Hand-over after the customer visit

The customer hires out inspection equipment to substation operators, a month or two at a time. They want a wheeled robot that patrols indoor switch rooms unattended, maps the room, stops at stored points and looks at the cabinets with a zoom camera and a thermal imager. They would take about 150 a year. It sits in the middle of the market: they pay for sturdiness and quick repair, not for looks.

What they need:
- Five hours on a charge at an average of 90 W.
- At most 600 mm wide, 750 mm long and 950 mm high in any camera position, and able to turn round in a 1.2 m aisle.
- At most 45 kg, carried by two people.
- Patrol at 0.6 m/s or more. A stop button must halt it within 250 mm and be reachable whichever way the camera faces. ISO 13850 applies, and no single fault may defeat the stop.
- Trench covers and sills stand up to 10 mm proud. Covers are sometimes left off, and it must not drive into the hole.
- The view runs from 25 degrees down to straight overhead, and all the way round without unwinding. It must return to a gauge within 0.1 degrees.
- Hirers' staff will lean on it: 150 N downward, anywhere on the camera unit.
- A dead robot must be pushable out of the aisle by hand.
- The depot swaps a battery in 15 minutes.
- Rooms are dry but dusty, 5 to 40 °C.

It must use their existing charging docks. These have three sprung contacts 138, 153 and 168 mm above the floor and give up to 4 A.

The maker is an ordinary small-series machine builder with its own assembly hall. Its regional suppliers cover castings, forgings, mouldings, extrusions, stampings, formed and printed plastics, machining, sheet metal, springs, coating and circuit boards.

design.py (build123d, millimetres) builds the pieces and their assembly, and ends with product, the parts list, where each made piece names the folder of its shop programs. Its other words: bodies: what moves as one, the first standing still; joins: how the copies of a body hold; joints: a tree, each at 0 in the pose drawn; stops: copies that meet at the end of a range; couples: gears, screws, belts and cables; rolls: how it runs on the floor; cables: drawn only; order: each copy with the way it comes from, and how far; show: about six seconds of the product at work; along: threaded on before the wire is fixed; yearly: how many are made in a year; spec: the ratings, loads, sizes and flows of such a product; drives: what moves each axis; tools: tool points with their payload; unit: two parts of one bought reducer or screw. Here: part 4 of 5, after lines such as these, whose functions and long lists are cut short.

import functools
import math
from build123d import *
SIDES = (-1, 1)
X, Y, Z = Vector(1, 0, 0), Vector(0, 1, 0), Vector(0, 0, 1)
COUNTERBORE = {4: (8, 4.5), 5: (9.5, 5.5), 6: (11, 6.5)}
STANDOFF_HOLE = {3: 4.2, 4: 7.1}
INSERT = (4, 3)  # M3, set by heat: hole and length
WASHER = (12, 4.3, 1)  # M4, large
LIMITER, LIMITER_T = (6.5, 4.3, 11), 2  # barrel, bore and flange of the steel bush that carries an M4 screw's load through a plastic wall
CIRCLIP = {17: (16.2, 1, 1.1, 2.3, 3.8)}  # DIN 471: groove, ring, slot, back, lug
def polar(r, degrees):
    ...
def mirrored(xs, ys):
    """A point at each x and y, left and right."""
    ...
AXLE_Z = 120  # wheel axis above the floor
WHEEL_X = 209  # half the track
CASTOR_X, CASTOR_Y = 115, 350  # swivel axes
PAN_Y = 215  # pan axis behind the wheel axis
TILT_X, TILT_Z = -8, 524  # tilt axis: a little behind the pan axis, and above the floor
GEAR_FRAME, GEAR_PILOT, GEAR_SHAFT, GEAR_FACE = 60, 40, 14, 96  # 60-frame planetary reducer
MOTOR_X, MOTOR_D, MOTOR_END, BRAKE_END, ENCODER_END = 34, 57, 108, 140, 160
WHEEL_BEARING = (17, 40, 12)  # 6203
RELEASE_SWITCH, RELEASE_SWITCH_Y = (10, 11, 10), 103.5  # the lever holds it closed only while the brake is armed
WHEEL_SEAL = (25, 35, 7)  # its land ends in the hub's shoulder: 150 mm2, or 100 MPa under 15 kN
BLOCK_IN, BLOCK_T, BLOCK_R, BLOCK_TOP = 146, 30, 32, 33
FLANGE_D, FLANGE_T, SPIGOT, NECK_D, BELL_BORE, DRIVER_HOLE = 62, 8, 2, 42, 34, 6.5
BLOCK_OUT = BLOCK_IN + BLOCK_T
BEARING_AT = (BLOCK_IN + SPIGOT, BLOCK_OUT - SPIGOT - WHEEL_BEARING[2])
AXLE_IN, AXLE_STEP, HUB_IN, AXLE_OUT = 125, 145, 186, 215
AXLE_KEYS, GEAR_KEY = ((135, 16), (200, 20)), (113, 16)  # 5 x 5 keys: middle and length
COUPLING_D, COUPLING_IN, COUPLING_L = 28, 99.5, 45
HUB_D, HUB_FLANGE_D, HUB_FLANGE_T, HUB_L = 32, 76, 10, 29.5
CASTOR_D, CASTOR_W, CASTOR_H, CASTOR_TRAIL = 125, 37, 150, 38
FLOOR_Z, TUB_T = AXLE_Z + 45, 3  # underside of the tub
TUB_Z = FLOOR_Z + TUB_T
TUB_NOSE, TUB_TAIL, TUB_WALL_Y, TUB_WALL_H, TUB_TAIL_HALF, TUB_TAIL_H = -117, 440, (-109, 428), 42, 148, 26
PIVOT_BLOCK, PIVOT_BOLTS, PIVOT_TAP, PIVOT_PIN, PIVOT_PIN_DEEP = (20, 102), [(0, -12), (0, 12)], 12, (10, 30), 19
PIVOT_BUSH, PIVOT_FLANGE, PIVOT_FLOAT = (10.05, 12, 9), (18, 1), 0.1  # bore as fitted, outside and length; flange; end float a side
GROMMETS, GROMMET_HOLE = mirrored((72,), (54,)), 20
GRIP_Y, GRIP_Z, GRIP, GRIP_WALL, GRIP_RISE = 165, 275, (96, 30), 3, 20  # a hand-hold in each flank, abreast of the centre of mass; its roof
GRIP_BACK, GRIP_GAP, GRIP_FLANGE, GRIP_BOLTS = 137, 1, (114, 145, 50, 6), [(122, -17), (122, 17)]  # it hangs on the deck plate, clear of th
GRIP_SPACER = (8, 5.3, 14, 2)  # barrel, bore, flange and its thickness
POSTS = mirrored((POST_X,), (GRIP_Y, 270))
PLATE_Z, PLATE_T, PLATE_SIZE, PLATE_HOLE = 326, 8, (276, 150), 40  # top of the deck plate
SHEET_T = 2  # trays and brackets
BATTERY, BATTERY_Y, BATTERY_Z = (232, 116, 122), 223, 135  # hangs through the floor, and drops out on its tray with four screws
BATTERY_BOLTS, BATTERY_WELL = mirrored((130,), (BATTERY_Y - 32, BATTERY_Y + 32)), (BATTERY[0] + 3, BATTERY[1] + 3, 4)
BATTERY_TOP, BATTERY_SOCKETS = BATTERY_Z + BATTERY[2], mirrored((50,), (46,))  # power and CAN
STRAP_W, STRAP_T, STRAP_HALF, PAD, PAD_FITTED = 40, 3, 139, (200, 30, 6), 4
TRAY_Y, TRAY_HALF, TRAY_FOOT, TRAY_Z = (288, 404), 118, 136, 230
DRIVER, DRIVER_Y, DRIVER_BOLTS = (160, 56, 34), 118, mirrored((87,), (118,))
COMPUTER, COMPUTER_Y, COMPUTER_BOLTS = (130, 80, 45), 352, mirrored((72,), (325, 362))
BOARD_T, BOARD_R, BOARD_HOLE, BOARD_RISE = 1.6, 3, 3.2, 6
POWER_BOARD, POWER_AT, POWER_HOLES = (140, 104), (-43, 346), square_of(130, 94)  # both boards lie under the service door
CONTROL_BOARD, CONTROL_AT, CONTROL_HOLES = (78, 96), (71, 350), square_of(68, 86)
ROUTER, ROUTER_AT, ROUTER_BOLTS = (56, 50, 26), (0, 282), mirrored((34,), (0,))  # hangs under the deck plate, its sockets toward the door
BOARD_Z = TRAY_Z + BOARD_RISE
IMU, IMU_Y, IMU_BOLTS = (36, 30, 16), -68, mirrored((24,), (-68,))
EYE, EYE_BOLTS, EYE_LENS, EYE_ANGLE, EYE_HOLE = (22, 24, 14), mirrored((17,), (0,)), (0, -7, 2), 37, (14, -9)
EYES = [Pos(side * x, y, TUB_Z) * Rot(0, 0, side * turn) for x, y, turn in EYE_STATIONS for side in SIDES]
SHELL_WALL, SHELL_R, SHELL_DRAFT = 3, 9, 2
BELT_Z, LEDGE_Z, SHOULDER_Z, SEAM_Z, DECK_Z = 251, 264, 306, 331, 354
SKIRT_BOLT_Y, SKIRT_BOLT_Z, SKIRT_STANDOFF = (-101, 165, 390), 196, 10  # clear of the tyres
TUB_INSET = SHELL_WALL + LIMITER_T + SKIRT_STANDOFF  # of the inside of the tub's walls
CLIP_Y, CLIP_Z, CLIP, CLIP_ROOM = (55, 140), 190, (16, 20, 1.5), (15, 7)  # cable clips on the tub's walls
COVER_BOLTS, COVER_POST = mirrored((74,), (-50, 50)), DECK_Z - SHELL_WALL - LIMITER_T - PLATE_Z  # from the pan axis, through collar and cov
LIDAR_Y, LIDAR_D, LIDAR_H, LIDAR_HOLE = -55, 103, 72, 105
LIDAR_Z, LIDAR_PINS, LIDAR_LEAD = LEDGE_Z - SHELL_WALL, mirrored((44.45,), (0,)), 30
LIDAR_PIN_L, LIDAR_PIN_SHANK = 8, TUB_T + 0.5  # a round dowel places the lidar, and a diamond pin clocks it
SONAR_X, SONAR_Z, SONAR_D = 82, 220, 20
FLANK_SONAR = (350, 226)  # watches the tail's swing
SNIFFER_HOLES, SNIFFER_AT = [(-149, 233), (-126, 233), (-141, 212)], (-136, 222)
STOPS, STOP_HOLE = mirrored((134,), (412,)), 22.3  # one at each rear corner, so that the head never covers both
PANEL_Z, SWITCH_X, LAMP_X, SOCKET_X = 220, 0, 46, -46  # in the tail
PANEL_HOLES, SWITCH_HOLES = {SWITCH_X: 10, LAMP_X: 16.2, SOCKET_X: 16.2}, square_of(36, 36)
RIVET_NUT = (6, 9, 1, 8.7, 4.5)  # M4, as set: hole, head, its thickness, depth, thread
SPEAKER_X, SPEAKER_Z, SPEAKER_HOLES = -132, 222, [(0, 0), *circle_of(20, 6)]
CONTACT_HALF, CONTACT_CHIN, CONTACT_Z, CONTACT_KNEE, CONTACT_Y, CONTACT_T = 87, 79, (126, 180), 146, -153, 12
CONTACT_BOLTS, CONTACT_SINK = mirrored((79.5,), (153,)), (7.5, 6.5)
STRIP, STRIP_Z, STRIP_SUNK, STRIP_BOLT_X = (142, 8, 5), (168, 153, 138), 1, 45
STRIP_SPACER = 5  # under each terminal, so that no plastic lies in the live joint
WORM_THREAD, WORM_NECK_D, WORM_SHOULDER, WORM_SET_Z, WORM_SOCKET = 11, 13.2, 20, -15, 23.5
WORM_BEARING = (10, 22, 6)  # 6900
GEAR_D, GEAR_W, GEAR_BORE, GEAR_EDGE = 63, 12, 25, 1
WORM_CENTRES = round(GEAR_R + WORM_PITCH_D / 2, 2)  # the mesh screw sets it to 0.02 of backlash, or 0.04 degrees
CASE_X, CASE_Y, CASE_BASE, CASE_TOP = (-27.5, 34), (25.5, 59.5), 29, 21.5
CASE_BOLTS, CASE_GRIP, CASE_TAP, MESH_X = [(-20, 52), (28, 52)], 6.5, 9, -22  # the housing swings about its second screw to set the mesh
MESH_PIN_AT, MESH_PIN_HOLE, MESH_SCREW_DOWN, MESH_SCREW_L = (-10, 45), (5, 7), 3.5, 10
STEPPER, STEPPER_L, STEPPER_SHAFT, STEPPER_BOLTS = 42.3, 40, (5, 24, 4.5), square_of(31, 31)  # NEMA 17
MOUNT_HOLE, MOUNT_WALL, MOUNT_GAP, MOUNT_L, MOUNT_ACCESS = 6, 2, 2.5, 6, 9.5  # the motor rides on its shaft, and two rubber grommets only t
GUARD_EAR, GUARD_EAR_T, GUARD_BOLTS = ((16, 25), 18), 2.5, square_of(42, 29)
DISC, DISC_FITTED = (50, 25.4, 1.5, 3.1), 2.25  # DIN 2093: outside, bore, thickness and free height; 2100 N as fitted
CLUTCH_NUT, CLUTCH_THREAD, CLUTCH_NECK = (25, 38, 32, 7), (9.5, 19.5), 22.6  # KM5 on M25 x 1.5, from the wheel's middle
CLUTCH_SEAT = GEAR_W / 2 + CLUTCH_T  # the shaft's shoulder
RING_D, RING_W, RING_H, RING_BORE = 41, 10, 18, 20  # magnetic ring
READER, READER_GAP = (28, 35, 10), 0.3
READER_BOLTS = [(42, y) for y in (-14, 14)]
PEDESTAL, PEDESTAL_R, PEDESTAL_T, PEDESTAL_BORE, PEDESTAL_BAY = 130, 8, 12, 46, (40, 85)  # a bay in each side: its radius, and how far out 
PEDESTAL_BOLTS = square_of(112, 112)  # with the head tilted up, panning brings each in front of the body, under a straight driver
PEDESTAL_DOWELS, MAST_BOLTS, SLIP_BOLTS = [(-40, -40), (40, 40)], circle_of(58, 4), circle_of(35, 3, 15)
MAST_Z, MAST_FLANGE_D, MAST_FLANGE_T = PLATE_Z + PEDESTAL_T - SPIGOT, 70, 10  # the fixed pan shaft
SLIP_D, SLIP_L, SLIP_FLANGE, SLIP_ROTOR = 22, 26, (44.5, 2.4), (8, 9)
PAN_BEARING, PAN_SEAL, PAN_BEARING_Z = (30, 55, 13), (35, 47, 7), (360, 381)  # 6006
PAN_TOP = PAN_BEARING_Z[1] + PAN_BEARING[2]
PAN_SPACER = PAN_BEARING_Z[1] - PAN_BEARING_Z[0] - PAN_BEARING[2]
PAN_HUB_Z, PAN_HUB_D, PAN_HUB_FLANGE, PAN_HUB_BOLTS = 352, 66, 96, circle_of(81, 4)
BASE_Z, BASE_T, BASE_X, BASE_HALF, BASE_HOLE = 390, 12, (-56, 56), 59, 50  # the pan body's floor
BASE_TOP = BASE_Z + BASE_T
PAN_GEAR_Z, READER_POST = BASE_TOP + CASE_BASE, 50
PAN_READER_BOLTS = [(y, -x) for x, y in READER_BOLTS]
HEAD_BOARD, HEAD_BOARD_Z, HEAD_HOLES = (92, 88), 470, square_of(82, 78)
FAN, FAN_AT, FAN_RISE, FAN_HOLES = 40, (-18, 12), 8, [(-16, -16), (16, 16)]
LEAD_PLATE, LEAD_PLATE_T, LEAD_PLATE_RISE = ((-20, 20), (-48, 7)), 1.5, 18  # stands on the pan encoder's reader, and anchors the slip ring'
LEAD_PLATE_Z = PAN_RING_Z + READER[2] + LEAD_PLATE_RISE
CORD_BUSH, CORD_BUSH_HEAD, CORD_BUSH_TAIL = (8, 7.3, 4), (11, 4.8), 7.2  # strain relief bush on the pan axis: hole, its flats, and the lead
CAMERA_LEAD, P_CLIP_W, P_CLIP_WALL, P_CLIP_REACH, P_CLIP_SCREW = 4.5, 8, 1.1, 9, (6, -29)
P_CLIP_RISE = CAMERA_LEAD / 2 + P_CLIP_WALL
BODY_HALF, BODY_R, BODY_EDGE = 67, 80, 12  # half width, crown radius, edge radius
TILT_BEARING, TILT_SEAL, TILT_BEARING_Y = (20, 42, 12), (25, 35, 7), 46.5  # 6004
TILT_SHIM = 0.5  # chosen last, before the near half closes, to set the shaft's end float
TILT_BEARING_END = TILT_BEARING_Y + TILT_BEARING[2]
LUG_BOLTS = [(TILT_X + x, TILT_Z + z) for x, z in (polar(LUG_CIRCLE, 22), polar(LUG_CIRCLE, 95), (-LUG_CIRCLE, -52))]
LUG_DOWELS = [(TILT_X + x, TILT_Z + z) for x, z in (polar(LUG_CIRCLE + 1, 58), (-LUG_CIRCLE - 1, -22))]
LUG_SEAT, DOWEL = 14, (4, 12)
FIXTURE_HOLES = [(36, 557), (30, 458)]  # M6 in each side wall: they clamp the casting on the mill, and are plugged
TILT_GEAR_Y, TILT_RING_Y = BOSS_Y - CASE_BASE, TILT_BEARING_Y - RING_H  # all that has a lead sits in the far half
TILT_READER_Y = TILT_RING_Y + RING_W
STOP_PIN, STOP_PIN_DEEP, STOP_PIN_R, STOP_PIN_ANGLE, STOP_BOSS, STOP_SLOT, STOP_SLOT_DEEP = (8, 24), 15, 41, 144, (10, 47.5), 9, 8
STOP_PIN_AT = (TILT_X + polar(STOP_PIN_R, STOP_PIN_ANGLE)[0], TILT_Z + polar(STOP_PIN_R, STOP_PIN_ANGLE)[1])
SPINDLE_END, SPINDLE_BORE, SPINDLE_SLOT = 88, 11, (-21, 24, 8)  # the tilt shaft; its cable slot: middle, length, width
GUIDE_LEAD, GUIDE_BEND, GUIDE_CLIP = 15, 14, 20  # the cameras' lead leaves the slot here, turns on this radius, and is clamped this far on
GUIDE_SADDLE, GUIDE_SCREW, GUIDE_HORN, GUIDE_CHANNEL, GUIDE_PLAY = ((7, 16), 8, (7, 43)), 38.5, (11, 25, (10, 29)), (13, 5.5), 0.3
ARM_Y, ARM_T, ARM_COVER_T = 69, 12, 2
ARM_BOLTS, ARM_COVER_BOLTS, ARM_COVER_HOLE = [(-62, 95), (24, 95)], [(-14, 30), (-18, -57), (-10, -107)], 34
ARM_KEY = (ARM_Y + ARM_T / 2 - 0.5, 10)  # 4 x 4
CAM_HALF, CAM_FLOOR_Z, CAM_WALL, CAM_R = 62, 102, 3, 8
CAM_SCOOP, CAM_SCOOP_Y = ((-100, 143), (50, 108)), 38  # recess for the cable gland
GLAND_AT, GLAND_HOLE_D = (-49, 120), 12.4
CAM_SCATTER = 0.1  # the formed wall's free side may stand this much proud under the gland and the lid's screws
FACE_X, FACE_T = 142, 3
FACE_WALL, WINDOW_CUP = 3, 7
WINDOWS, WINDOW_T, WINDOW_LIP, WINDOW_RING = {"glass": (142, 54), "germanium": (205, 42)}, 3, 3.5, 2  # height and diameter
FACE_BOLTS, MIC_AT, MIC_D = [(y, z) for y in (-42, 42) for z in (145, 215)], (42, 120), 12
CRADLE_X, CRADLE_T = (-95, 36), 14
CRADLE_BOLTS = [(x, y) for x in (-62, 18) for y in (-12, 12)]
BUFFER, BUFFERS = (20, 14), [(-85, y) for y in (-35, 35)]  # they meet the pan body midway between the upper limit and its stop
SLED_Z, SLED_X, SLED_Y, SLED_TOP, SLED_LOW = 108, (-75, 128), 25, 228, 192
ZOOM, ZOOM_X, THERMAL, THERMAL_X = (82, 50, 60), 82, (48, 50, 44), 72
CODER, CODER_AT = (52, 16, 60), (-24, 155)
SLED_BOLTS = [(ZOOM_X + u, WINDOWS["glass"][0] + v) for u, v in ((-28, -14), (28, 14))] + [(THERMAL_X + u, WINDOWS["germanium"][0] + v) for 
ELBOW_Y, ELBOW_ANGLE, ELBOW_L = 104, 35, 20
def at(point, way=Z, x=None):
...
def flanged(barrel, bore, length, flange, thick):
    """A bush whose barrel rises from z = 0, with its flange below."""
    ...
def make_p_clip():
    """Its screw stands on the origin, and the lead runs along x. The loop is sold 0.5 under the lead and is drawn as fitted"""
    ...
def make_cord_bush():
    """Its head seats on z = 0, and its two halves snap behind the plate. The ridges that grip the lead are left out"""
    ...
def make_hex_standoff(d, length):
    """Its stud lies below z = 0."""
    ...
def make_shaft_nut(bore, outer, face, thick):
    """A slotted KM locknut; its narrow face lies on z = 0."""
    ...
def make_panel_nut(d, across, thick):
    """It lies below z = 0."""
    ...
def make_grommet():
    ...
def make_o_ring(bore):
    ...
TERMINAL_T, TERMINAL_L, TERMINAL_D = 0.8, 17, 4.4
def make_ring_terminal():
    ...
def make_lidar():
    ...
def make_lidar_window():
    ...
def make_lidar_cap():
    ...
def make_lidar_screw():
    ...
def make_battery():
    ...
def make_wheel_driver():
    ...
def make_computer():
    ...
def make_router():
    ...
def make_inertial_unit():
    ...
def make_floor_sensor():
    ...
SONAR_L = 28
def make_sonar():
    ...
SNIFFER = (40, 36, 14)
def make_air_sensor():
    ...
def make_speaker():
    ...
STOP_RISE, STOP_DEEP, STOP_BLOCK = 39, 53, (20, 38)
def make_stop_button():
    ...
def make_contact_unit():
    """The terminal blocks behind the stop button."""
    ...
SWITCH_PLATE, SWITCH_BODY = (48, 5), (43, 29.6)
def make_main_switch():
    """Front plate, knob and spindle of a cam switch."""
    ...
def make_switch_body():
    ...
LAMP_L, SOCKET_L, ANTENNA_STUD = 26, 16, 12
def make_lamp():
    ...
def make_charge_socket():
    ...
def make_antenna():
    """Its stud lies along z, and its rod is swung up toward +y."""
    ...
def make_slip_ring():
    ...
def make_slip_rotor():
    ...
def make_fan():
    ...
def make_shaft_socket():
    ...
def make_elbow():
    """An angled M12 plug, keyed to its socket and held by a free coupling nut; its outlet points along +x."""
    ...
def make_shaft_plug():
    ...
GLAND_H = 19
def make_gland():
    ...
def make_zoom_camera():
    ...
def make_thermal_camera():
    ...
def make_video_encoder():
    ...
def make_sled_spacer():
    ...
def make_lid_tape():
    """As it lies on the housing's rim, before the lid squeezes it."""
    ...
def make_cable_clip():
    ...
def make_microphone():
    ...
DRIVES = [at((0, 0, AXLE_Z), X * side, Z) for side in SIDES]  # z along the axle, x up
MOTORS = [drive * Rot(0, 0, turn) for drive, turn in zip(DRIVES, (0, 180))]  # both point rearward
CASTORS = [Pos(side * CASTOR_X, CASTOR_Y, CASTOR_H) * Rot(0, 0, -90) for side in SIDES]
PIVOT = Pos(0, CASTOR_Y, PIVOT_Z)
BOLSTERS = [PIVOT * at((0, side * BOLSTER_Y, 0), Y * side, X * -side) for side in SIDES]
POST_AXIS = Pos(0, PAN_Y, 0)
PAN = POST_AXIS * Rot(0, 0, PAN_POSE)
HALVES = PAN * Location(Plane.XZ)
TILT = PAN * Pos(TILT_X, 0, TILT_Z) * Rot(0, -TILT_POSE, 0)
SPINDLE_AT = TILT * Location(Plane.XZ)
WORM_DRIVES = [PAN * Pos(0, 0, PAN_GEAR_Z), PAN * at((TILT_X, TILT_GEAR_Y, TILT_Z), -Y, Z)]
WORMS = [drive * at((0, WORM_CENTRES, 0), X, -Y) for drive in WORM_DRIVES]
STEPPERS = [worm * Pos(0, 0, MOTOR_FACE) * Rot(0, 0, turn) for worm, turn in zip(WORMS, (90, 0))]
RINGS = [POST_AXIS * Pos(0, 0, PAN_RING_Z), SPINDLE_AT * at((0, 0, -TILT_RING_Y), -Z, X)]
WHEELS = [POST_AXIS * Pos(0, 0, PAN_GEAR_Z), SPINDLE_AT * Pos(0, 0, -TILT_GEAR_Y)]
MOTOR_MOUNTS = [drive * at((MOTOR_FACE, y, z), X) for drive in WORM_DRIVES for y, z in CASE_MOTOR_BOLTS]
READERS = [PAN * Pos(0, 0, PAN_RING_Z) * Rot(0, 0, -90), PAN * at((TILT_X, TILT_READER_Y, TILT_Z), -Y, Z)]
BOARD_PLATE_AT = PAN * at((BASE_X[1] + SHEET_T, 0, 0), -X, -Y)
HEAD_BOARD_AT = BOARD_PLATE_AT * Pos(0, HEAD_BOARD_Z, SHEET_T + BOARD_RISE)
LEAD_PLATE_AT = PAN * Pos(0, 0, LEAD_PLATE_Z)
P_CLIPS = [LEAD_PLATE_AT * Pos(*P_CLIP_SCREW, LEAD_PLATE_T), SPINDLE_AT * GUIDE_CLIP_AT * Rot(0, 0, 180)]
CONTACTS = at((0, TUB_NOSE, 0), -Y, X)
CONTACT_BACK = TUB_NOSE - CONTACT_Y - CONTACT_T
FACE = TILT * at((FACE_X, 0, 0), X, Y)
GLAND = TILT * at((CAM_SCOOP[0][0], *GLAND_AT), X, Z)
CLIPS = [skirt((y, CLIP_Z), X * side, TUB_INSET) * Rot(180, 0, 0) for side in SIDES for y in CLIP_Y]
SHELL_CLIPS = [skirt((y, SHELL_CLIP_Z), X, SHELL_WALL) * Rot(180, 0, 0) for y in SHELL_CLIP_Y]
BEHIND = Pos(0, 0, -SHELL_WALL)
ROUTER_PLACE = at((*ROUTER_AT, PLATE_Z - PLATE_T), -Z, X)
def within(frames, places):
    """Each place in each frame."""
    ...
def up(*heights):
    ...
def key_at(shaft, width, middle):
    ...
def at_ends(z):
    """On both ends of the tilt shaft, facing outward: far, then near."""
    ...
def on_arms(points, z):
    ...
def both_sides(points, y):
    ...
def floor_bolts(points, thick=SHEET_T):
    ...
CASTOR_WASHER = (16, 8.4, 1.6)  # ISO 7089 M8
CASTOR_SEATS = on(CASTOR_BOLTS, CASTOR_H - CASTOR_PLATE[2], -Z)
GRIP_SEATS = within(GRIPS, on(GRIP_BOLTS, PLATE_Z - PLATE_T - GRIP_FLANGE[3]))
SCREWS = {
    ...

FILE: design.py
    "Bracket screw": ("ISO4762 M5x8", floor_bolts(FLOOR_NUTS[5], TUB_T)),
    "Long bracket screw": ("ISO4762 M5x14", floor_bolts(AXLE_BEAM_TAPS, TUB_T)),
    "Strip screw": ("ISO7380 M3x10", [CONTACTS * at((x, z, CONTACT_BACK - TERMINAL_T * (x < 0)), -Z) for x, z in mirrored((STRIP_BOLT_X,), STRIP_Z)]),
    "Contact screw": ("ISO4762 M4x35", on_side(CONTACT_BOLTS, CONTACT_Y + CONTACT_SINK[1], -1)),
    "Skirt screw": ("ISO7380 M4x14", skirt_bolts(-1, -WASHER[2]) + skirt_bolts(1, -WASHER[2])),
    "Switch screw": ("ISO7380 M4x12", within(panel(SWITCH_X), on(SWITCH_HOLES, SWITCH_PLATE[1] / 2))),
    "Door screw": ("ISO7380 M4x12", within(DOOR_NUTS, up(RIVET_NUT[2] + SHEET_T))),
    "Cover screw": ("ISO4762 M4x16", within(POST_AXIS, on(COVER_BOLTS, DECK_Z + SHELL_WALL + LIMITER_T))),
    "Pedestal screw": ("ISO4762 M6x20", within(POST_AXIS, on(PEDESTAL_BOLTS, PLATE_Z + PEDESTAL_T))),
    "Pan shaft screw": ("ISO4762 M5x14", within(POST_AXIS, on(MAST_BOLTS, PLATE_Z + COUNTERBORE[5][1], -Z))),
    "Slip ring screw": ("ISO4762 M3x8", within(POST_AXIS, on(SLIP_BOLTS, MAST_Z - SLIP_FLANGE[1], -Z))),
    "Pan hub screw": ("ISO4762 M5x14", within(PAN, on(PAN_HUB_BOLTS, BASE_TOP - COUNTERBORE[5][1]))),
    "Stepper screw": ("ISO4762 M3x10", within(MOTOR_MOUNTS, up(MOUNT_L))),
    "Worm set screw": ("ISO4026 M3x4", within(WORMS, [at((STEPPER_SHAFT[2] - STEPPER_SHAFT[0] / 2 + 4, 0, WORM_SET_Z), X)])),
    "Guard screw": ("ISO4762 M3x8", within(WORM_DRIVES, on_side(GUARD_BOLTS, CASE_Y[0] - GUARD_EAR_T, -1))),
    "Housing screw": ("ISO4762 M5x14", within(WORM_DRIVES, on(CASE_BOLTS, -CASE_BASE - CASE_GRIP, -Z))),
    "Pan mesh screw": ("ISO4026 M4x10", [PAN * at((MESH_PIN_AT[0], MESH_PIN_AT[1] + DOWEL[0] / 2 + MESH_SCREW_L, BASE_TOP - MESH_SCREW_DOWN), Y)]),
    "Tilt mesh screw": ("ISO4026 M4x20", [WORM_DRIVES[1] * at((MESH_X, CASE_Y[1] + 20, 0), Y)]),
    "Ring set screw": ("ISO4026 M4x5", within(RINGS, [at((RING_BORE / 2 + 5, 0, RING_SET_Z), X)])),
    "Reader screw": ("ISO4762 M3x16", within(READERS[1], on(READER_BOLTS, READER[2]))),
    "Long reader screw": ("ISO4762 M3x35", within(LEAD_PLATE_AT, on(PAN_READER_BOLTS, LEAD_PLATE_T))),
    "Clip screw": ("ISO4762 M3x8", within(P_CLIPS[0], up(2 * P_CLIP_WALL))),
    "Guide screw": ("ISO4762 M3x10", [SPINDLE_AT * at((GUIDE_SADDLE[0][1], 0, GUIDE_SCREW), X)]),
    "Guide clip screw": ("TAPPING 2.9x9.5", within(P_CLIPS[1], up(2 * P_CLIP_WALL))),
    "Head board screw": ("ISO4762 M3x8", within(HEAD_BOARD_AT, on(HEAD_HOLES, BOARD_T))),
    "Fan screw": ("ISO4762 M3x25", within(HEAD_BOARD_AT, on(shifted(FAN_HOLES, FAN_AT), BOARD_T + FAN_RISE + 10))),
    "Plate screw": ("ISO7380 M4x8", within(BOARD_PLATE_AT, on(BOARD_PLATE_BOLTS, 0, -Z))),
    "Body screw": ("ISO7380 M4x14", within(PAN, both_sides(BASE_SIDE_BOLTS, BODY_HALF - 2))),
    "Lug screw": ("ISO4762 M4x25", within(PAN, on_side(LUG_BOLTS, LUG_SEAT, 1))),
    "Blanking screw": ("ISO4026 M6x6", [*within(PAN, both_sides(FIXTURE_HOLES, BODY_HALF)), HALVES * DRAIN]),
    "Arm screw": ("ISO7380 M5x25", on_arms(ARM_BOLTS, ARM_Y + ARM_T + ARM_COVER_T)),
    "Arm cover screw": ("ISO7380 M3x8", on_arms(ARM_COVER_BOLTS, ARM_Y + ARM_T + ARM_COVER_T)),
    "Sled screw": ("ISO4762 M5x20", within(TILT, on(CRADLE_BOLTS, SLED_Z + SHEET_T))),
    "Camera screw": ("ISO4762 M3x6", within(TILT, on_side(SLED_BOLTS, SLED_Y + SHEET_T, 1))),
    "Lid screw": ("ISO7380 M3x8", within(within(TILT, LID_SCREWS), up(CAM_SCATTER))),
    "Bezel screw": ("ISO7380 M3x8", within(TILT, BEZEL_SCREWS)),
    "Face screw": ("TAPPING 2.9x9.5", within(FACE, on(FACE_BOLTS, FACE_T))),
}


def copies(piece, places):
    return [place * piece for place in places]


def screws(name):
    size, places = SCREWS[name]
    return copies(make_screw(size), places)


if __name__ == "__main__":
    worm_bearings = within(WORMS, up(-WORM_END, WORM_SHOULDER))
    tilt_bearings = at_ends(TILT_BEARING_Y)
    window_places = {name: FACE * Pos(0, z, 0) for name, (z, _) in WINDOWS.items()}
    assembly = Compound(
        children=[
            Pos() * make_tub(),  # Tub-1
            Pos(0, 0, FLOOR_Z) * make_axle_beam(),  # Axle beam-1
            Pos(0, CASTOR_Y, CASTOR_H) * make_castor_beam(),  # Castor beam-1
            PIVOT * make_pivot_block(),  # Pivot block-1
            *copies(make_dowel(*PIVOT_PIN), within(within(PIVOT, PIVOT_ENDS), up(-PIVOT_PIN_DEEP))),  # Pivot pin
            *copies(make_bolster(), BOLSTERS),  # Bolster
            *copies(flanged(PIVOT_BUSH[1], PIVOT_BUSH[0], PIVOT_BUSH[2] - PIVOT_FLANGE[1], *PIVOT_FLANGE), BOLSTERS),  # Pivot bush
            *copies(tube(*CASTOR_WASHER[:2], 0, CASTOR_WASHER[2]), CASTOR_SEATS),  # Castor washer
            *copies(make_press_nut(4), on(FLOOR_NUTS[4], FLOOR_Z, -Z) + APRON_NUTS),  # Press nut M4
            *copies(make_press_nut(5), on(FLOOR_NUTS[5], FLOOR_Z, -Z) + on(BATTERY_BOLTS, TUB_Z)),  # Press nut M5
            *copies(make_grip(), GRIPS),  # Grip
            *copies(flanged(*GRIP_SPACER[:2], GRIP_FLANGE[3], *GRIP_SPACER[2:]), GRIP_SEATS),  # Grip limiter
            *copies(tube(STANDOFF_HOLE[4], 4, 0, SKIRT_STANDOFF), [p for side in SIDES for p in skirt_bolts(side, TUB_INSET)]),  # Skirt standoff
            *copies(make_cable_clip(), CLIPS + SHELL_CLIPS),  # Cable clip
            *copies(make_grommet(), on(GROMMETS, TUB_Z)),  # Grommet
            *copies(make_bearing_block(), within(DRIVES, up(BLOCK_IN))),  # Bearing block
            *copies(make_bearing_cap(), within(DRIVES, up(BLOCK_OUT))),  # Bearing cap
            *copies(make_motor_bell(), within(DRIVES, up(GEAR_FACE))),  # Motor bell
            *copies(make_lip_seal(*WHEEL_SEAL), within(DRIVES, [at((0, 0, BLOCK_OUT + FLANGE_T - 0.5), -Z)])),  # Wheel seal
            *copies(make_outer_ring(*WHEEL_BEARING), within(DRIVES, up(*BEARING_AT))),  # Wheel bearing outer
            *copies(make_inner_ring(*WHEEL_BEARING), within(DRIVES, up(*BEARING_AT))),  # Wheel bearing inner
            *copies(make_axle(), DRIVES),  # Axle
            *copies(make_axle_spacer(), within(DRIVES, up(BEARING_AT[0] + WHEEL_BEARING[2]))),  # Axle spacer
            *copies(make_circlip(17), within(DRIVES, up(BEARING_AT[0] - CIRCLIP[17][1]))),  # Axle circlip
            *copies(make_key(5, GEAR_KEY[1]), within(DRIVES, [key_at(GEAR_SHAFT, 5, GEAR_KEY[0]), key_at(GEAR_SHAFT, 5, AXLE_KEYS[0][0])])),  # Coupling key
            *copies(make_key(5, AXLE_KEYS[1][1]), within(DRIVES, [key_at(WHEEL_BEARING[0], 5, AXLE_KEYS[1][0])])),  # Hub key
            *copies(make_coupling(), within(DRIVES, up(COUPLING_IN))),  # Coupling
            *copies(make_reducer(), MOTORS),  # Reducer
            *copies(make_reducer_shaft(), DRIVES),  # Reducer shaft
            *copies(make_wheel_motor(), MOTORS),  # Wheel motor
            *copies(make_wheel_brake(), MOTORS),  # Wheel brake
            *copies(make_brake_lever(), MOTORS),  # Brake lever
            *copies(make_brake_switch(), MOTORS),  # Brake switch
            *copies(make_wheel_encoder(), MOTORS),  # Wheel encoder
            *copies(make_hub(), within(DRIVES, up(HUB_IN))),  # Hub
            *copies(make_rim_half(), within(DRIVES, [at((0, 0, WHEEL_X), Z * side, X) for side in SIDES])),  # Rim half
            *copies(make_tyre(), within(DRIVES, up(WHEEL_X))),  # Tyre
            *copies(make_hub_washer(), within(DRIVES, up(HUB_IN + HUB_L))),  # Hub washer
            *copies(make_castor_plate(), CASTORS),  # Castor plate
            *copies(make_castor_fork(), CASTORS),  # Castor fork
            *copies(make_castor_wheel(), CASTORS),  # Castor wheel
            *copies(make_post(), on(POSTS, TUB_Z)),  # Post
            POST_AXIS * Pos(0, 0, PLATE_Z) * make_deck_plate(),  # Deck plate-1
            Pos(0, BATTERY_Y, 0) * make_battery_tray(),  # Battery tray-1
            Pos(0, BATTERY_Y, BATTERY_Z) * make_battery(),  # Battery-1
            Pos(0, BATTERY_Y, TUB_Z) * make_battery_strap(),  # Battery strap-1
            Pos(0, BATTERY_Y, BATTERY_TOP + PAD_FITTED) * make_battery_pad(),  # Battery pad-1
            Pos(0, DRIVER_Y, TUB_Z) * make_wheel_driver(),  # Wheel driver-1
            Pos(0, COMPUTER_Y, TUB_Z) * make_computer(),  # Computer-1
            Pos(0, IMU_Y, TUB_Z) * make_inertial_unit(),  # Inertial unit-1
            *copies(make_floor_sensor(), EYES),  # Floor sensor
            Pos() * make_electronics_tray(),  # Electronics tray-1
            *copies(tube(STANDOFF_HOLE[3], 3, 0, SHEET_T + BOARD_RISE), on(POWER_POSTS + CONTROL_POSTS, TRAY_Z - SHEET_T) + within(BOARD_PLATE_AT, on(BOARD_PLATE_POSTS, 0))),  # Board standoff
            Pos(*POWER_AT, BOARD_Z) * make_power_board(),  # Power board-1
            Pos(*CONTROL_AT, BOARD_Z) * make_controller_board(),  # Controller board-1
            ROUTER_PLACE * make_router(),  # Router-1
            Pos() * make_lidar_bracket(),  # Lidar bracket-1
            Pos(0, LIDAR_Y, LIDAR_Z) * make_lidar(),  # Lidar-1
            Pos(0, LIDAR_Y, LIDAR_Z) * make_lidar_window(),  # Lidar window-1
            Pos(0, LIDAR_Y, LIDAR_Z) * make_lidar_cap(),  # Lidar cap-1
            at((0, LIDAR_Y, LIDAR_Z - TUB_T), -Z) * make_lidar_screw(),  # Lidar screw-1
            Pos(LIDAR_PINS[0][0], LIDAR_Y, LIDAR_Z - LIDAR_PIN_SHANK) * make_dowel(DOWEL[0], LIDAR_PIN_L),  # Lidar dowel-1
            Pos(LIDAR_PINS[1][0], LIDAR_Y, LIDAR_Z - LIDAR_PIN_SHANK) * make_diamond_pin(),  # Lidar diamond pin-1
            CONTACTS * make_contact_block(),  # Contact block-1
            *copies(make_contact_strip(), [CONTACTS * Pos(0, z, TUB_NOSE - CONTACT_Y - STRIP_SUNK - STRIP[2]) for z in STRIP_Z]),  # Contact strip
            *copies(tube(STRIP_SPACER, 3.2, 0, CONTACT_T - STRIP_SUNK - STRIP[2]), [CONTACTS * Pos(-STRIP_BOLT_X, z, CONTACT_BACK) for z in STRIP_Z]),  # Terminal spacer
            *copies(make_ring_terminal(), [CONTACTS * at((-STRIP_BOLT_X, z, CONTACT_BACK), -Z, X) for z in STRIP_Z]),  # Ring terminal
            Pos() * make_shell(),  # Shell-1
            *copies(make_rivet_nut(), DOOR_NUTS),  # Door nut
            Pos() * make_door_tape(),  # Door tape-1
            Pos() * make_service_door(),  # Service door-1
            *copies(make_limiter(), skirt_bolts(-1, SHELL_WALL) + skirt_bolts(1, SHELL_WALL)),  # Skirt limiter
            *copies(tube(*WASHER[:2], 0, WASHER[2]), skirt_bolts(-1) + skirt_bolts(1)),  # Skirt washer
            *copies(make_sonar(), SONARS),  # Ultrasonic sensor
            *copies(make_panel_nut(SONAR_D, 24, 4), [place * BEHIND for place in SONARS]),  # Ultrasonic nut
            skirt(SNIFFER_AT, -Y, SHELL_WALL) * make_air_sensor(),  # Air sensor-1
            skirt((SPEAKER_X, SPEAKER_Z), Y, SHELL_WALL) * make_speaker(),  # Speaker-1
            *copies(make_stop_button(), on(STOPS, LEDGE_Z)),  # Stop button
            *copies(make_contact_unit(), on(STOPS, LEDGE_Z)),  # Stop button contacts
            *copies(make_panel_nut(22, 26, 6), on(STOPS, LEDGE_Z - SHELL_WALL)),  # Stop button nut
            panel(SWITCH_X) * make_main_switch(),  # Main switch-1
            panel(SWITCH_X) * BEHIND * make_switch_body(),  # Main switch contacts-1
            panel(LAMP_X) * make_lamp(),  # Lamp-1
            panel(SOCKET_X) * make_charge_socket(),  # Charge socket-1
            *copies(make_panel_nut(16, 19, 3), [panel(x) * BEHIND for x in (LAMP_X, SOCKET_X)]),  # Panel nut
            ANTENNA * make_antenna(),  # Antenna-1
            ANTENNA * BEHIND * make_panel_nut(6.35, 10, 2.5),  # Antenna nut-1
            *copies(make_hex_standoff(4, COVER_POST), within(POST_AXIS, on(COVER_BOLTS, PLATE_Z))),  # Cover standoff
            Pos() * make_top_cover(),  # Top cover-1
            *copies(make_limiter(), within(POST_AXIS, on(COVER_BOLTS, DECK_Z - SHELL_WALL))),  # Cover limiter
            *copies(make_limiter(), within(POST_AXIS, on(COVER_BOLTS, DECK_Z + SHELL_WALL, -Z))),  # Collar limiter
            *copies(make_collar_half(), [POST_AXIS * Rot(0, 0, turn) for turn in (180, 0)]),  # Collar half
            POST_AXIS * Pos(0, 0, PLATE_Z) * make_pedestal(),  # Pedestal-1
            *copies(make_dowel(*DOWEL), within(POST_AXIS, on(PEDESTAL_DOWELS, PLATE_Z - DOWEL[1] / 2))),  # Pedestal dowel
            POST_AXIS * make_pan_shaft(),  # Pan shaft-1
            POST_AXIS * Pos(0, 0, MAST_Z) * make_slip_ring(),  # Slip ring-1
            POST_AXIS * Pos(0, 0, MAST_Z) * make_slip_rotor(),  # Slip ring rotor-1
            PAN * make_pan_hub(),  # Pan hub-1
            POST_AXIS * Pos(0, 0, PAN_HUB_Z + 0.3) * make_lip_seal(*PAN_SEAL),  # Pan seal-1
            *copies(make_outer_ring(*PAN_BEARING), within(POST_AXIS, up(*PAN_BEARING_Z))),  # Pan bearing outer
            *copies(make_inner_ring(*PAN_BEARING), within(POST_AXIS, up(*PAN_BEARING_Z))),  # Pan bearing inner
            POST_AXIS * Pos(0, 0, PAN_BEARING_Z[1] - PAN_SPACER) * make_pan_inner_spacer(),  # Pan inner spacer-1
            POST_AXIS * Pos(0, 0, PAN_BEARING_Z[1] - PAN_SPACER) * make_pan_outer_spacer(),  # Pan outer spacer-1
            POST_AXIS * Pos(0, 0, PAN_TOP) * make_shaft_nut(30, 45, 38, 7),  # Pan locknut-1
            PAN * make_pan_floor(),  # Pan floor-1
            *copies(make_worm_wheel(), WHEELS),  # Worm wheel
            *copies(make_clutch_plate(), within(WHEELS, up(-CLUTCH_SEAT, GEAR_W / 2))),  # Clutch plate
            *copies(make_disc_spring(), within(WHEELS, up(CLUTCH_SEAT))),  # Disc spring
            *copies(make_shaft_nut(*CLUTCH_NUT), within(WHEELS, up(CLUTCH_SEAT + DISC_FITTED))),  # Clutch nut
            *copies(make_gear_guard(), within(WORM_DRIVES, [Rot(0, turn, 0) for turn in (180, 0)])),  # Gear guard
            *copies(make_worm_housing(), WORM_DRIVES),  # Worm housing
            *copies(make_worm(), WORMS),  # Worm
            *copies(make_outer_ring(*WORM_BEARING), worm_bearings),  # Worm bearing outer
            *copies(make_inner_ring(*WORM_BEARING), worm_bearings),  # Worm bearing inner
            *copies(make_worm_ring(), WORMS),  # Worm ring
            *copies(make_motor_grommet(), MOTOR_MOUNTS),  # Motor grommet
            *copies(tube(4, 3.2, 0, MOUNT_L), MOTOR_MOUNTS),  # Motor sleeve
            *copies(make_stepper(), STEPPERS),  # Stepper
            *copies(make_stepper_shaft(), within(WORMS, up(MOTOR_FACE))),  # Stepper shaft
            *copies(make_encoder_ring(), RINGS),  # Encoder ring
            *copies(make_encoder_reader(), READERS),  # Encoder reader
            *copies(make_hex_standoff(3, READER_POST), within(PAN, on(PAN_READER_BOLTS, BASE_TOP))),  # Reader standoff
            WORM_DRIVES[0] * Pos(*MESH_PIN_AT, -CASE_BASE - DOWEL[1] / 2) * make_dowel(*DOWEL),  # Mesh pin-1
            *copies(tube(6, 3.2, -LEAD_PLATE_RISE, 0), within(LEAD_PLATE_AT, on(PAN_READER_BOLTS, 0))),  # Lead plate spacer
            LEAD_PLATE_AT * make_lead_plate(),  # Lead plate-1
            LEAD_PLATE_AT * at((*P_CLIP_SCREW, 0), -Z) * make_press_nut(3),  # Press nut M3-1
            LEAD_PLATE_AT * Pos(0, 0, LEAD_PLATE_T) * make_cord_bush(),  # Cord bush-1
            *copies(make_p_clip(), P_CLIPS),  # P-clip
            BOARD_PLATE_AT * make_board_plate(),  # Board plate-1
            HEAD_BOARD_AT * make_head_board(),  # Head board-1
            *copies(tube(6, 3.2, 0, FAN_RISE), within(HEAD_BOARD_AT, on(shifted(FAN_HOLES, FAN_AT), BOARD_T))),  # Fan spacer
            HEAD_BOARD_AT * Pos(*FAN_AT, BOARD_T + FAN_RISE) * make_fan(),  # Fan-1
            HALVES * make_far_half(),  # Far half-1
            HALVES * make_near_half(),  # Near half-1
            *copies(make_dowel(*DOWEL), within(HALVES, on(LUG_DOWELS, -DOWEL[1] / 2))),  # Body dowel
            PAN * at((STOP_PIN_AT[0], BODY_HALF - STOP_PIN_DEEP, STOP_PIN_AT[1]), Y) * make_dowel(*STOP_PIN),  # Stop pin-1
            HALVES * make_floor_seal(0),  # Rear floor seal-1
            HALVES * make_floor_seal(1),  # Front floor seal-1
            *copies(make_outer_ring(*TILT_BEARING), tilt_bearings),  # Tilt bearing outer
            *copies(make_inner_ring(*TILT_BEARING), tilt_bearings),  # Tilt bearing inner
            *copies(make_lip_seal(*TILT_SEAL), [place * Rot(180, 0, 0) for place in at_ends(BODY_HALF - 0.3)]),  # Tilt seal
            SPINDLE_AT * make_tilt_shaft(),  # Tilt shaft-1
            SPINDLE_AT * make_lead_guide(),  # Lead guide-1
            tilt_bearings[1] * tube(28, TILT_BEARING[0] + 0.05, -TILT_SHIM, 0),  # Tilt shim-1

            *copies(make_seal_sleeve(), at_ends(TILT_BEARING_END)),  # Seal sleeve
            *copies(make_key(4, ARM_KEY[1]), [SPINDLE_AT * key_at(TILT_BEARING[0], 4, side * ARM_KEY[0]) for side in SIDES]),  # Arm key
            *copies(make_arm(), within(SPINDLE_AT, up(-ARM_Y - ARM_T, ARM_Y))),  # Arm
            *copies(make_arm_cover(), within(SPINDLE_AT, up(-ARM_Y - ARM_T - ARM_COVER_T, ARM_Y + ARM_T))),  # Arm cover
            *copies(make_shaft_nut(20, 32, 26, 6), at_ends(ARM_Y + ARM_T)),  # Arm locknut
            at_ends(SPINDLE_END)[0] * make_shaft_plug(),  # Shaft plug-1
            at_ends(SPINDLE_END)[1] * make_shaft_socket(),  # Shaft socket-1
            at_ends(SPINDLE_END)[1] * Rot(0, 0, ELBOW_ANGLE) * make_elbow(),  # Cable elbow-1
            TILT * make_cradle(),  # Cradle-1
            *copies(revolved([(0, -BUFFER[1]), (0.42 * BUFFER[0], -BUFFER[1]), (BUFFER[0] / 2, 0), (0, 0)]), within(TILT, on(BUFFERS, CAM_FLOOR_Z - CRADLE_T))),  # Buffer
            TILT * make_camera_housing(),  # Camera housing-1
            GLAND * Pos(0, 0, CAM_SCATTER) * make_gland(),  # Gland-1
            GLAND * Pos(0, 0, -CAM_WALL) * make_panel_nut(12, 15, 2.8),  # Gland nut-1
            *copies(make_sled_spacer(), within(TILT, on(CRADLE_BOLTS, 0))),  # Sled spacer
            *copies(tube(INSERT[0], 3, -INSERT[1], 0), within(TILT, INSERTS)),  # Insert
            TILT * make_lid_tape(),  # Lid tape-1
            TILT * make_sled(),  # Sled-1
            TILT * make_zoom_camera(),  # Zoom camera-1
            TILT * make_thermal_camera(),  # Thermal camera-1
            TILT * make_video_encoder(),  # Video encoder-1
            TILT * make_camera_lid(),  # Camera lid-1
            *copies(make_lid_tab(), within(TILT, LID_TABS)),  # Lid tab
            TILT * make_lid_hook(),  # Lid hook-1
            TILT * make_bezel(),  # Bezel-1
            window_places["glass"] * tube(WINDOWS["glass"][1], 0, -WINDOW_T, 0),  # Glass window-1
            window_places["germanium"] * tube(WINDOWS["germanium"][1], 0, -WINDOW_T, 0),  # Germanium window-1
            window_places["glass"] * Pos(0, 0, -(WINDOW_T + WINDOW_SEAT) / 2) * make_o_ring(WINDOWS["glass"][1] - 2 * WINDOW_RING),  # Glass seal-1
            window_places["germanium"] * Pos(0, 0, -(WINDOW_T + WINDOW_SEAT) / 2) * make_o_ring(WINDOWS["germanium"][1] - 2 * WINDOW_RING),  # Germanium seal-1
            FACE * make_face_plate(),  # Face plate-1
            FACE * Pos(*MIC_AT, -FACE_WALL) * make_microphone(),  # Microphone-1
            *screws("Reducer screw"),  # Reducer screw
            *screws("Cap screw"),  # Cap screw
            *screws("Block screw"),  # Block screw
            *screws("Rim screw"),  # Rim screw
            *screws("Hub screw"),  # Hub screw
            *screws("Castor screw"),  # Castor screw
            *screws("Beam screw"),  # Beam screw
            *screws("Post screw"),  # Post screw
            *screws("Deck screw"),  # Deck screw
            *screws("Strap screw"),  # Strap screw
            *screws("Tray screw"),  # Tray screw
            *screws("Pivot screw"),  # Pivot screw
            *screws("Bolster screw"),  # Bolster screw
            *screws("Grip screw"),  # Grip screw
            *screws("Battery screw"),  # Battery screw
            *screws("Unit screw"),  # Unit screw
            *screws("Computer screw"),  # Computer screw
            *screws("Router screw"),  # Router screw
            *screws("Board screw"),  # Board screw
            *screws("Bracket screw"),  # Bracket screw
            *screws("Long bracket screw"),  # Long bracket screw
            *screws("Strip screw"),  # Strip screw
            *screws("Contact screw"),  # Contact screw
            *screws("Skirt screw"),  # Skirt screw
            *screws("Switch screw"),  # Switch screw
            *screws("Door screw"),  # Door screw
            *screws("Cover screw"),  # Cover screw
            *screws("Pedestal screw"),  # Pedestal screw
            *screws("Pan shaft screw"),  # Pan shaft screw
            *screws("Slip ring screw"),  # Slip ring screw
            *screws("Pan hub screw"),  # Pan hub screw
            *screws("Stepper screw"),  # Stepper screw
            *screws("Worm set screw"),  # Worm set screw
            *screws("Housing screw"),  # Housing screw
            *screws("Guard screw"),  # Guard screw
            *screws("Pan mesh screw"),  # Pan mesh screw
            *screws("Tilt mesh screw"),  # Tilt mesh screw
            *screws("Ring set screw"),  # Ring set screw
            *screws("Reader screw"),  # Reader screw
            *screws("Long reader screw"),  # Long reader screw
            *screws("Clip screw"),  # Clip screw
            *screws("Guide screw"),  # Guide screw
            *screws("Guide clip screw"),  # Guide clip screw
            *screws("Head board screw"),  # Head board screw
            *screws("Fan screw"),  # Fan screw
            *screws("Plate screw"),  # Plate screw
            *screws("Body screw"),  # Body screw
            *screws("Lug screw"),  # Lug screw
            *screws("Blanking screw"),  # Blanking screw
            *screws("Arm screw"),  # Arm screw
            *screws("Arm cover screw"),  # Arm cover screw
            *screws("Sled screw"),  # Sled screw
            *screws("Camera screw"),  # Camera screw
            *screws("Lid screw"),  # Lid screw
            *screws("Bezel screw"),  # Bezel screw
            *screws("Face screw"),  # Face screw
        ]
    )


# ================================================================ wiring
# Where each keyed plug stands on its board. Those of the shell, the pack and the head lie under the service door.
POWER_PLUGS = {"battery": (20, 14), "switch": (-3.5, 14), "wheels": (-36.5, 14), "head": (-27, 33), "stop": (-10, 33), "brakes": (-15, 44), "contacts": (38, 35), "socket": (56, 35), "controller": (63, -24), "router": (55, -40), "computer": (12, -44)}
CONTROL_PLUGS = {"power": (-31, 24), "head": (-22, 0), "front": (31, 0), "rear": (31, 18), "lamp": (18, 41), "battery": (-14, 41), "computer": (14, -17), "inertial": (0, -17), "wheels": (31, -24), "floor": (14, -41), "rear floor": (-3, -41)}
HEAD_PLUGS = {"slip ring": (14, 31), "camera": (20, 16), "tilt encoder": (37, 22), "tilt motor": (22, 2), "pan encoder": (32, -13), "pan motor": (24, -30), "fan": (-18, -24)}


def spot(frame, point):
    return (frame * Pos(*point)).position


def lead(d, *runs, finish="black rubber"):
    """A cable along straight runs with round corners; each run is a body, its frame and its points."""
    corners = [(body, spot(frame, p)) for body, frame, *points in runs for p in points]
    ways = [(b - a).normalized() for (_, a), (_, b) in zip(corners, corners[1:])]
    spans = [(b - a).length for (_, a), (_, b) in zip(corners, corners[1:])]
    turns = [0, *(math.tan(math.radians(u.get_angle(v)) / 2) for u, v in zip(ways, ways[1:])), 0]
    through = [(*corners[0], ways[0])]
    for k, (body, corner) in enumerate(corners[1:-1], 1):
        radius = min(6 * d, *(spans[i] / (turns[i] + turns[i + 1]) for i in (k - 1, k)))
        for point, way in ((corner - ways[k - 1] * radius * turns[k], ways[k - 1]), (corner + ways[k] * radius * turns[k], ways[k])):
            through += [(body, point, way)] if (point - through[-1][1]).length > 0.5 else []
    through = [stop for stop in through if (stop[1] - corners[-1][1]).length > 0.5] + [(*corners[-1], ways[-1])]
    return {"d": d, "finish": finish, "through": [[body, [round(v, 2) for v in point], [round(v, 4) for v in way]] for body, point, way in through]}


def fixed(d, *points, finish="black rubber"):
    return lead(d, ("chassis", Pos(), *points), finish=finish)


def rise(board, name, z):
    """From a plug on the power or controller board straight up to z."""
    (x, y), = shifted([(POWER_PLUGS if board is POWER_AT else CONTROL_PLUGS)[name]], board)
    return [(x, y, BOARD_Z + BOARD_T), (x, y, z)]


def fall(board, name, z):
    return rise(board, name, z)[::-1]


def head_plug(name, x):
    """From x in the pan body straight into a plug of the head board."""
    u, v = HEAD_PLUGS[name]
    return [(x, -u, HEAD_BOARD_Z + v), (BASE_X[1] - BOARD_RISE - BOARD_T, -u, HEAD_BOARD_Z + v)]


def motor_leads(side):
    """Phases, brake and encoder of one gearmotor, through the grommet to the driver."""
    out = []
    for d, stage, y, u, v, z in ((6, MOTOR_D, MOTOR_END - 14, -3.6, 0, AXLE_Z), (3, MOTOR_D - 3, BRAKE_END - 8, 3, 3.8, AXLE_Z + 20), (4, MOTOR_D - 9, ENCODER_END - 10, 3.6, -2.4, AXLE_Z + 13)):
        x, hole_y = GROMMETS[1][0] + u, GROMMETS[1][1] + v
        start = MOTOR_X + stage / 2
        out.append(fixed(d, (side * start, y, AXLE_Z), (side * (x + 6), y - 6, z), (side * x, hole_y, z), (side * x, hole_y, 192 - v), (side * x, DRIVER_Y - DRIVER[1] / 2, 192 - v)))
    return out


def tail(place, depth, run):
    """The back of a sensor in the skirt, and a point `run` further in."""
    return [tuple(spot(place, (0, 0, -z))) for z in (depth, depth + run)]


def sonar_side(place, way, run):
    """A sensor's second socket, on its side."""
    return [tuple(spot(place, (way * r, 0, 6 - SONAR_L))) for r in (SONAR_D / 2, SONAR_D / 2 + run)]


SLIP_FOOT, PORT_Y, PORT_Z = MAST_Z - SLIP_FLANGE[1], COMPUTER_Y + COMPUTER[1] / 2, TUB_Z + 30  # the computer's sockets face the door
ROUTER_Y, ROUTER_Z = [ROUTER_AT[1] + side * ROUTER[1] / 2 for side in SIDES], PLATE_Z - PLATE_T - ROUTER[2] / 2
RED, BLUE, GREY = "red rubber", "blue plastic", "grey plastic"


def head_leads():
    reader_x, reader_y, socket = TILT_X + READER[1] / 2, TILT_READER_Y - READER[2] / 2, MOTOR_FACE - STEPPER_L + 4.5
    clamped = (P_CLIP_SCREW[1] + P_CLIP_REACH, LEAD_PLATE_Z + LEAD_PLATE_T + P_CLIP_RISE)
    loop = [*head_plug("camera", 36)[::-1], (22, *clamped), (-52, *clamped), (-52, clamped[0], TILT_Z + 34)]
    guided = [(2 * GUIDE_BEND, -GUIDE_LEAD, 46), (2 * GUIDE_BEND, -GUIDE_LEAD, 0), (0, -GUIDE_LEAD, 0), (0, 6 - SPINDLE_END, 0)]
    elbow = [(x, -ELBOW_Y, z) for x, z in (polar(r, ELBOW_ANGLE) for r in (ELBOW_L, 68))]
    gland_x, coder_x = CAM_SCOOP[0][0], CODER_AT[0]
    return [
        lead(CORD_BUSH[2], ("pan body", PAN, (0, 0, MAST_Z + SLIP_L + SLIP_ROTOR[1]), (0, 0, HEAD_BOARD_Z + HEAD_PLUGS["slip ring"][1]), *head_plug("slip ring", 14))),
        lead(3, ("pan body", PAN, (socket, WORM_CENTRES - STEPPER / 2 - 5, PAN_GEAR_Z), (socket, -52, PAN_GEAR_Z), (22, -52, 443), (24, -38, 443), *head_plug("pan motor", 28))),
        lead(3, ("pan body", PAN, (TILT_X - WORM_CENTRES, TILT_GEAR_Y - STEPPER / 2 - 5, TILT_Z + socket), (TILT_X - WORM_CENTRES, -26, TILT_Z + socket), *head_plug("tilt motor", -24))),
        lead(2.5, ("pan body", PAN, *head_plug("pan encoder", READER[1] / 2)), finish=GREY),
        lead(2.5, ("pan body", PAN, (reader_x, reader_y, TILT_Z + 32), (42, reader_y, TILT_Z + 32), (56, reader_y, TILT_Z + 2), (56, -48, TILT_Z + 2), (24, -48, TILT_Z - 14), *head_plug("tilt encoder", 24)), finish=GREY),
        lead(1.6, ("pan body", PAN, (35, -FAN_AT[0], HEAD_BOARD_Z + FAN_AT[1] - FAN / 2), *head_plug("fan", 35)), finish=RED),
        lead(CAMERA_LEAD, ("pan body", PAN, *loop), ("head", TILT, *guided)),
        lead(5, ("head", TILT, *elbow, (30, -ELBOW_Y, 108), (-45, GLAND_AT[0] - 4, GLAND_AT[1]), (gland_x + GLAND_H + 14, *GLAND_AT), (gland_x - 34, *GLAND_AT), (gland_x - 34, SLED_Y - 8, CODER_AT[1]), (coder_x - CODER[0] / 2, SLED_Y - 8, CODER_AT[1]))),
        lead(3, ("head", TILT, (coder_x + CODER[0] / 2, SLED_Y - 8, 150), (ZOOM_X - ZOOM[0] / 2, SLED_Y - 8, 150)), finish=GREY),
        lead(3, ("head", TILT, (coder_x + CODER[0] / 2, SLED_Y - 8, 176), (18, SLED_Y - 8, 176), (30, SLED_Y - 8, 200), (THERMAL_X - THERMAL[0] / 2, SLED_Y - 8, 200)), finish=GREY),
        lead(2, ("head", TILT, (FACE_X - FACE_WALL - 2, *MIC_AT), (80, *MIC_AT), (60, 32, 150), (40, 32, 205), (coder_x, 32, 215), (coder_x, SLED_Y - 8, 205), (coder_x, SLED_Y - 8, CODER_AT[1] + CODER[2] / 2)), finish=GREY),
    ]


def along_wall(side, lane, start, end, top):
    """Through the clips on one wall of the tub, in the low, middle or high lane, and then up to `top`."""
    x, _, z = spot(CLIPS[-1], (0, 0, CLIP[2] + CLIP_ROOM[1] / 2))
    return [(side * x, start, z + 4.5 * lane), (side * x, end, z + 4.5 * lane), (side * x, end, top)]


def release_lead(side):
    """From a brake's release switch, through the grommet and the left wall's rear clip, to the power board."""
    x, y, k = side * (GROMMETS[1][0] - 0.5), GROMMETS[1][1] - 5.7, (side + 1) / 2
    wall = [(u + 2.2, v, z) for u, v, z in along_wall(-1, k - 0.5, 104, 300 - 4 * k, 250 + 4 * k)]
    switch = [(side * u, RELEASE_SWITCH_Y, AXLE_Z) for u in (RELEASE_SWITCH_OUT, 90)]
    return fixed(2.5, *switch, (side * 90, y, AXLE_Z), (x, y, AXLE_Z + 16), (x, y, 204 + 8 * k), (-128, 66 + 6 * k, 204 + 8 * k), *wall, (-110, 384 + 4 * k, 256 + 4 * k), *fall(POWER_AT, "brakes", 256 + 4 * k))


def eye_socket(k, side, z):
    """From one of the two sockets in a floor sensor's top, straight up to z."""
    (x, y), = in_plan([EYES[k]], [(5 * side, 0)])
    return [(x, y, TUB_Z + EYE[2]), (x, y, z)]


def chassis_leads():
    back, gap = CONTACT_Y + CONTACT_T + TERMINAL_D / 2, TRAY_Y[1] + 8
    power, gauge = shifted(BATTERY_SOCKETS, (0, BATTERY_Y))
    return [
        *motor_leads(-1),
        *motor_leads(1),
        release_lead(-1),
        release_lead(1),
        fixed(7, (*power, BATTERY_TOP + 6), (*power, 286), *fall(POWER_AT, "battery", 284), finish=RED),
        fixed(3, (*gauge, BATTERY_TOP + 6), (*gauge, 276), (60, 362, 276), *fall(CONTROL_AT, "battery", 255), finish=GREY),
        *(
            fixed(3, (TERMINAL_L - STRIP_BOLT_X, back, z), (x, back, z), (x + 8, -126, min(z + 10, STRIP_Z[0])), (x + 8, -126, 187 + 4.5 * k), *along_wall(-1, k - 1, -116, 316 - 4 * k, 262 + 4 * k), (-8, 340 - 4 * k, 262 + 4 * k), *fall(POWER_AT, "contacts", 258 + 3 * k), finish=finish)
            for k, (z, x, finish) in enumerate(zip(STRIP_Z, (-14, -4, 6), (RED, GREY, BLUE)))
        ),
        fixed(7, *rise(POWER_AT, "wheels", 282), (-144, 296, 282), (-144, 270, 216), (-144, 132, 216), (-112, 132, 192), (-DRIVER[0] / 2, 132, 192), finish=RED),
        fixed(4, *rise(CONTROL_AT, "wheels", 262), (144, 290, 262), (144, 270, 216), (144, 132, 216), (112, 132, 192), (DRIVER[0] / 2, 132, 192), finish=GREY),
        fixed(4, *rise(POWER_AT, "computer", 256), (-12, 285, 256), (-12, 285, PORT_Z), (-12, PORT_Y - COMPUTER[1], PORT_Z)),
        fixed(5, *rise(POWER_AT, "controller", 266), *fall(CONTROL_AT, "power", 266)),
        fixed(4, *rise(POWER_AT, "router", 272), (20, 326, 280), (20, 326, ROUTER_Z), (20, ROUTER_Y[1], ROUTER_Z)),
        fixed(5, *rise(POWER_AT, "head", 264), (-62, 350, 276), (-8, 280, 278), (-5, PAN_Y + 2, 278), (-5, PAN_Y + 2, SLIP_FOOT), finish=RED),
        fixed(3, *rise(CONTROL_AT, "head", 282), (3, PAN_Y - 5, 274), (3, PAN_Y - 5, SLIP_FOOT), finish=GREY),
        fixed(4.5, (-4, ROUTER_Y[1], ROUTER_Z), (-4, 334, ROUTER_Z), (-4, 334, 277), (4, PAN_Y + 5, 277), (4, PAN_Y + 5, SLIP_FOOT), finish=BLUE),
        fixed(4.5, (8, ROUTER_Y[1], ROUTER_Z), (8, 338, ROUTER_Z), (29.5, 394, 252), (29.5, gap + 2, 252), (29.5, gap + 2, PORT_Z), (29.5, PORT_Y, PORT_Z), finish=BLUE),
        fixed(5, (0, LIDAR_Y + LIDAR_LEAD, LIDAR_Z), (0, LIDAR_Y + LIDAR_LEAD, 238), (0, 8, 238), (118, 8, 238), *along_wall(1, 1, 12, 240, 300), (20, 230, ROUTER_Z), (20, ROUTER_Y[0], ROUTER_Z), finish=BLUE),
        fixed(3, *rise(CONTROL_AT, "computer", 256), (74, gap - 2, 252), (56, gap - 2, PORT_Z), (56, PORT_Y, PORT_Z), finish=GREY),
        fixed(3, (0, IMU_Y + IMU[1] / 2, TUB_Z + 10), (0, 4, TUB_Z + 10), *along_wall(1, 0, 4, 312, 272), *fall(CONTROL_AT, "inertial", 272), finish=GREY),
        fixed(3, *eye_socket(0, 1, 200), (-90, -110, 200), (90, -110, 200), *eye_socket(1, -1, 200)[::-1], finish=GREY),
        fixed(3, *eye_socket(1, 1, 202), (140, -56, 200), *along_wall(1, -1, -20, 320, 254), *fall(CONTROL_AT, "floor", 254), finish=GREY),
        fixed(3, *eye_socket(2, -1, 192), (-100, 424, 190), (100, 424, 190), *eye_socket(3, 1, 192)[::-1], finish=GREY),
        fixed(3, *eye_socket(3, -1, 198), (134, 298, 198), (134, 298, 250), *fall(CONTROL_AT, "rear floor", 250), finish=GREY),
    ]


def shell_leads():
    """They come down with the shell, and are plugged through the open door."""
    (stop_x, stop_y), stop_z, gap = STOPS[1], LEDGE_Z - STOP_DEEP + 18, TRAY_Y[1] + 8
    inner = stop_x - STOP_BLOCK[0] / 2
    clip_x, _, clip_z = spot(SHELL_CLIPS[0], (0, 0, CLIP[2] + CLIP_ROOM[1] / 2))
    past_grip = [(clip_x + 3.4, GRIP_Y + side * (GRIP[0] / 2 + 10), clip_z) for side in SIDES]  # against the wall, so that it clears the grip as the shell comes down
    switch = [tuple(spot(panel(SWITCH_X), (0, SWITCH_BODY[0] / 2 + rise_by, -SHELL_WALL - SWITCH_BODY[1] + 8))) for rise_by in (0, 23)]
    return [
        fixed(7, *rise(POWER_AT, "switch", 282), (-16, 386, 259), *switch[::-1], finish=RED),
        fixed(4, *rise(POWER_AT, "stop", 260), (-96, gap - 4, 256), (-100, gap - 4, stop_z + 8), (-inner, gap - 4, stop_z + 8)),
        fixed(4, (-inner, stop_y + 4, stop_z), (-100, stop_y + 4, stop_z), (-84, stop_y + 4, 247), (84, stop_y + 4, 247), (100, stop_y + 4, stop_z), (inner, stop_y + 4, stop_z)),
        fixed(5, *rise(POWER_AT, "socket", 260), (SOCKET_X + 8, gap - 2, 252), *tail(panel(SOCKET_X), SOCKET_L, 27)[::-1], finish=RED),
        fixed(3, *rise(CONTROL_AT, "lamp", 255), (LAMP_X, gap - 3, 254), *tail(panel(LAMP_X), LAMP_L, 18)[::-1]),
        fixed(3, *tail(ANTENNA, ANTENNA_STUD, 14), (80, 400, 255), (60, 372, 260), (36, 346, 292), (-18, 342, ROUTER_Z + 6), (-18, ROUTER_Y[1], ROUTER_Z + 6)),
        fixed(2.5, *tail(skirt((SPEAKER_X, SPEAKER_Z), Y), SHELL_WALL + 5.5, 8), (-110, 430, PORT_Z), (-56, gap, PORT_Z), (-56, PORT_Y, PORT_Z)),
        fixed(3, *tail(skirt(SNIFFER_AT, -Y), SHELL_WALL + SNIFFER[2], 11), *sonar_side(SONARS[0], -1, 0)[:1], finish=GREY),
        fixed(3, *tail(SONARS[0], SONAR_L, 122), (104, 2, 218), (104, -116, 219), *sonar_side(SONARS[1], 1, 0)[:1], finish=GREY),
        fixed(3, *tail(SONARS[1], SONAR_L, 30), (clip_x, -76, clip_z), (clip_x, 92, clip_z), *past_grip, (clip_x, 248, clip_z), (clip_x, 290, clip_z), *sonar_side(SONARS[5], -1, 16)[::-1], finish=GREY),
        fixed(3, *tail(SONARS[5], SONAR_L, 14), (128, FLANK_SONAR[0], 264), *fall(CONTROL_AT, "front", 264), finish=GREY),
        fixed(3, *tail(SONARS[4], SONAR_L, 14), (-128, 380, 202), (-126, gap + 2, 202), *sonar_side(SONARS[2], 1, 12)[::-1], finish=GREY),
        fixed(3, *tail(SONARS[2], SONAR_L, 14), (-SONAR_X, gap, 186), (108, gap, 186), (108, 431, 219), *sonar_side(SONARS[3], -1, 0)[:1], finish=GREY),
        fixed(3, *tail(SONARS[3], SONAR_L, 16), (96, gap - 3, 254), *fall(CONTROL_AT, "rear", 258), finish=GREY),
    ]


# ================================================================ product
def some(name, *numbers):
    return [f"{name}-{k}" for k in numbers]


def every(name, count=None):
    return some(name, *range(1, (count or len(SCREWS[name][1])) + 1))


def share(name, k, each):
    """The copies that belong to the k-th of two like units."""
    return some(name, *range(k * each + 1, (k + 1) * each + 1))


def way(frame, direction):
    return [round(v, 6) for v in spot(frame, direction) - frame.position]


def put(names, direction=(0, 0, 1), travel=60, frame=Pos()):
    return {"put": [names] if isinstance(names, str) else names, "from": way(frame, direction), "travel": travel}


def first(name):
    return {"put": [name]}
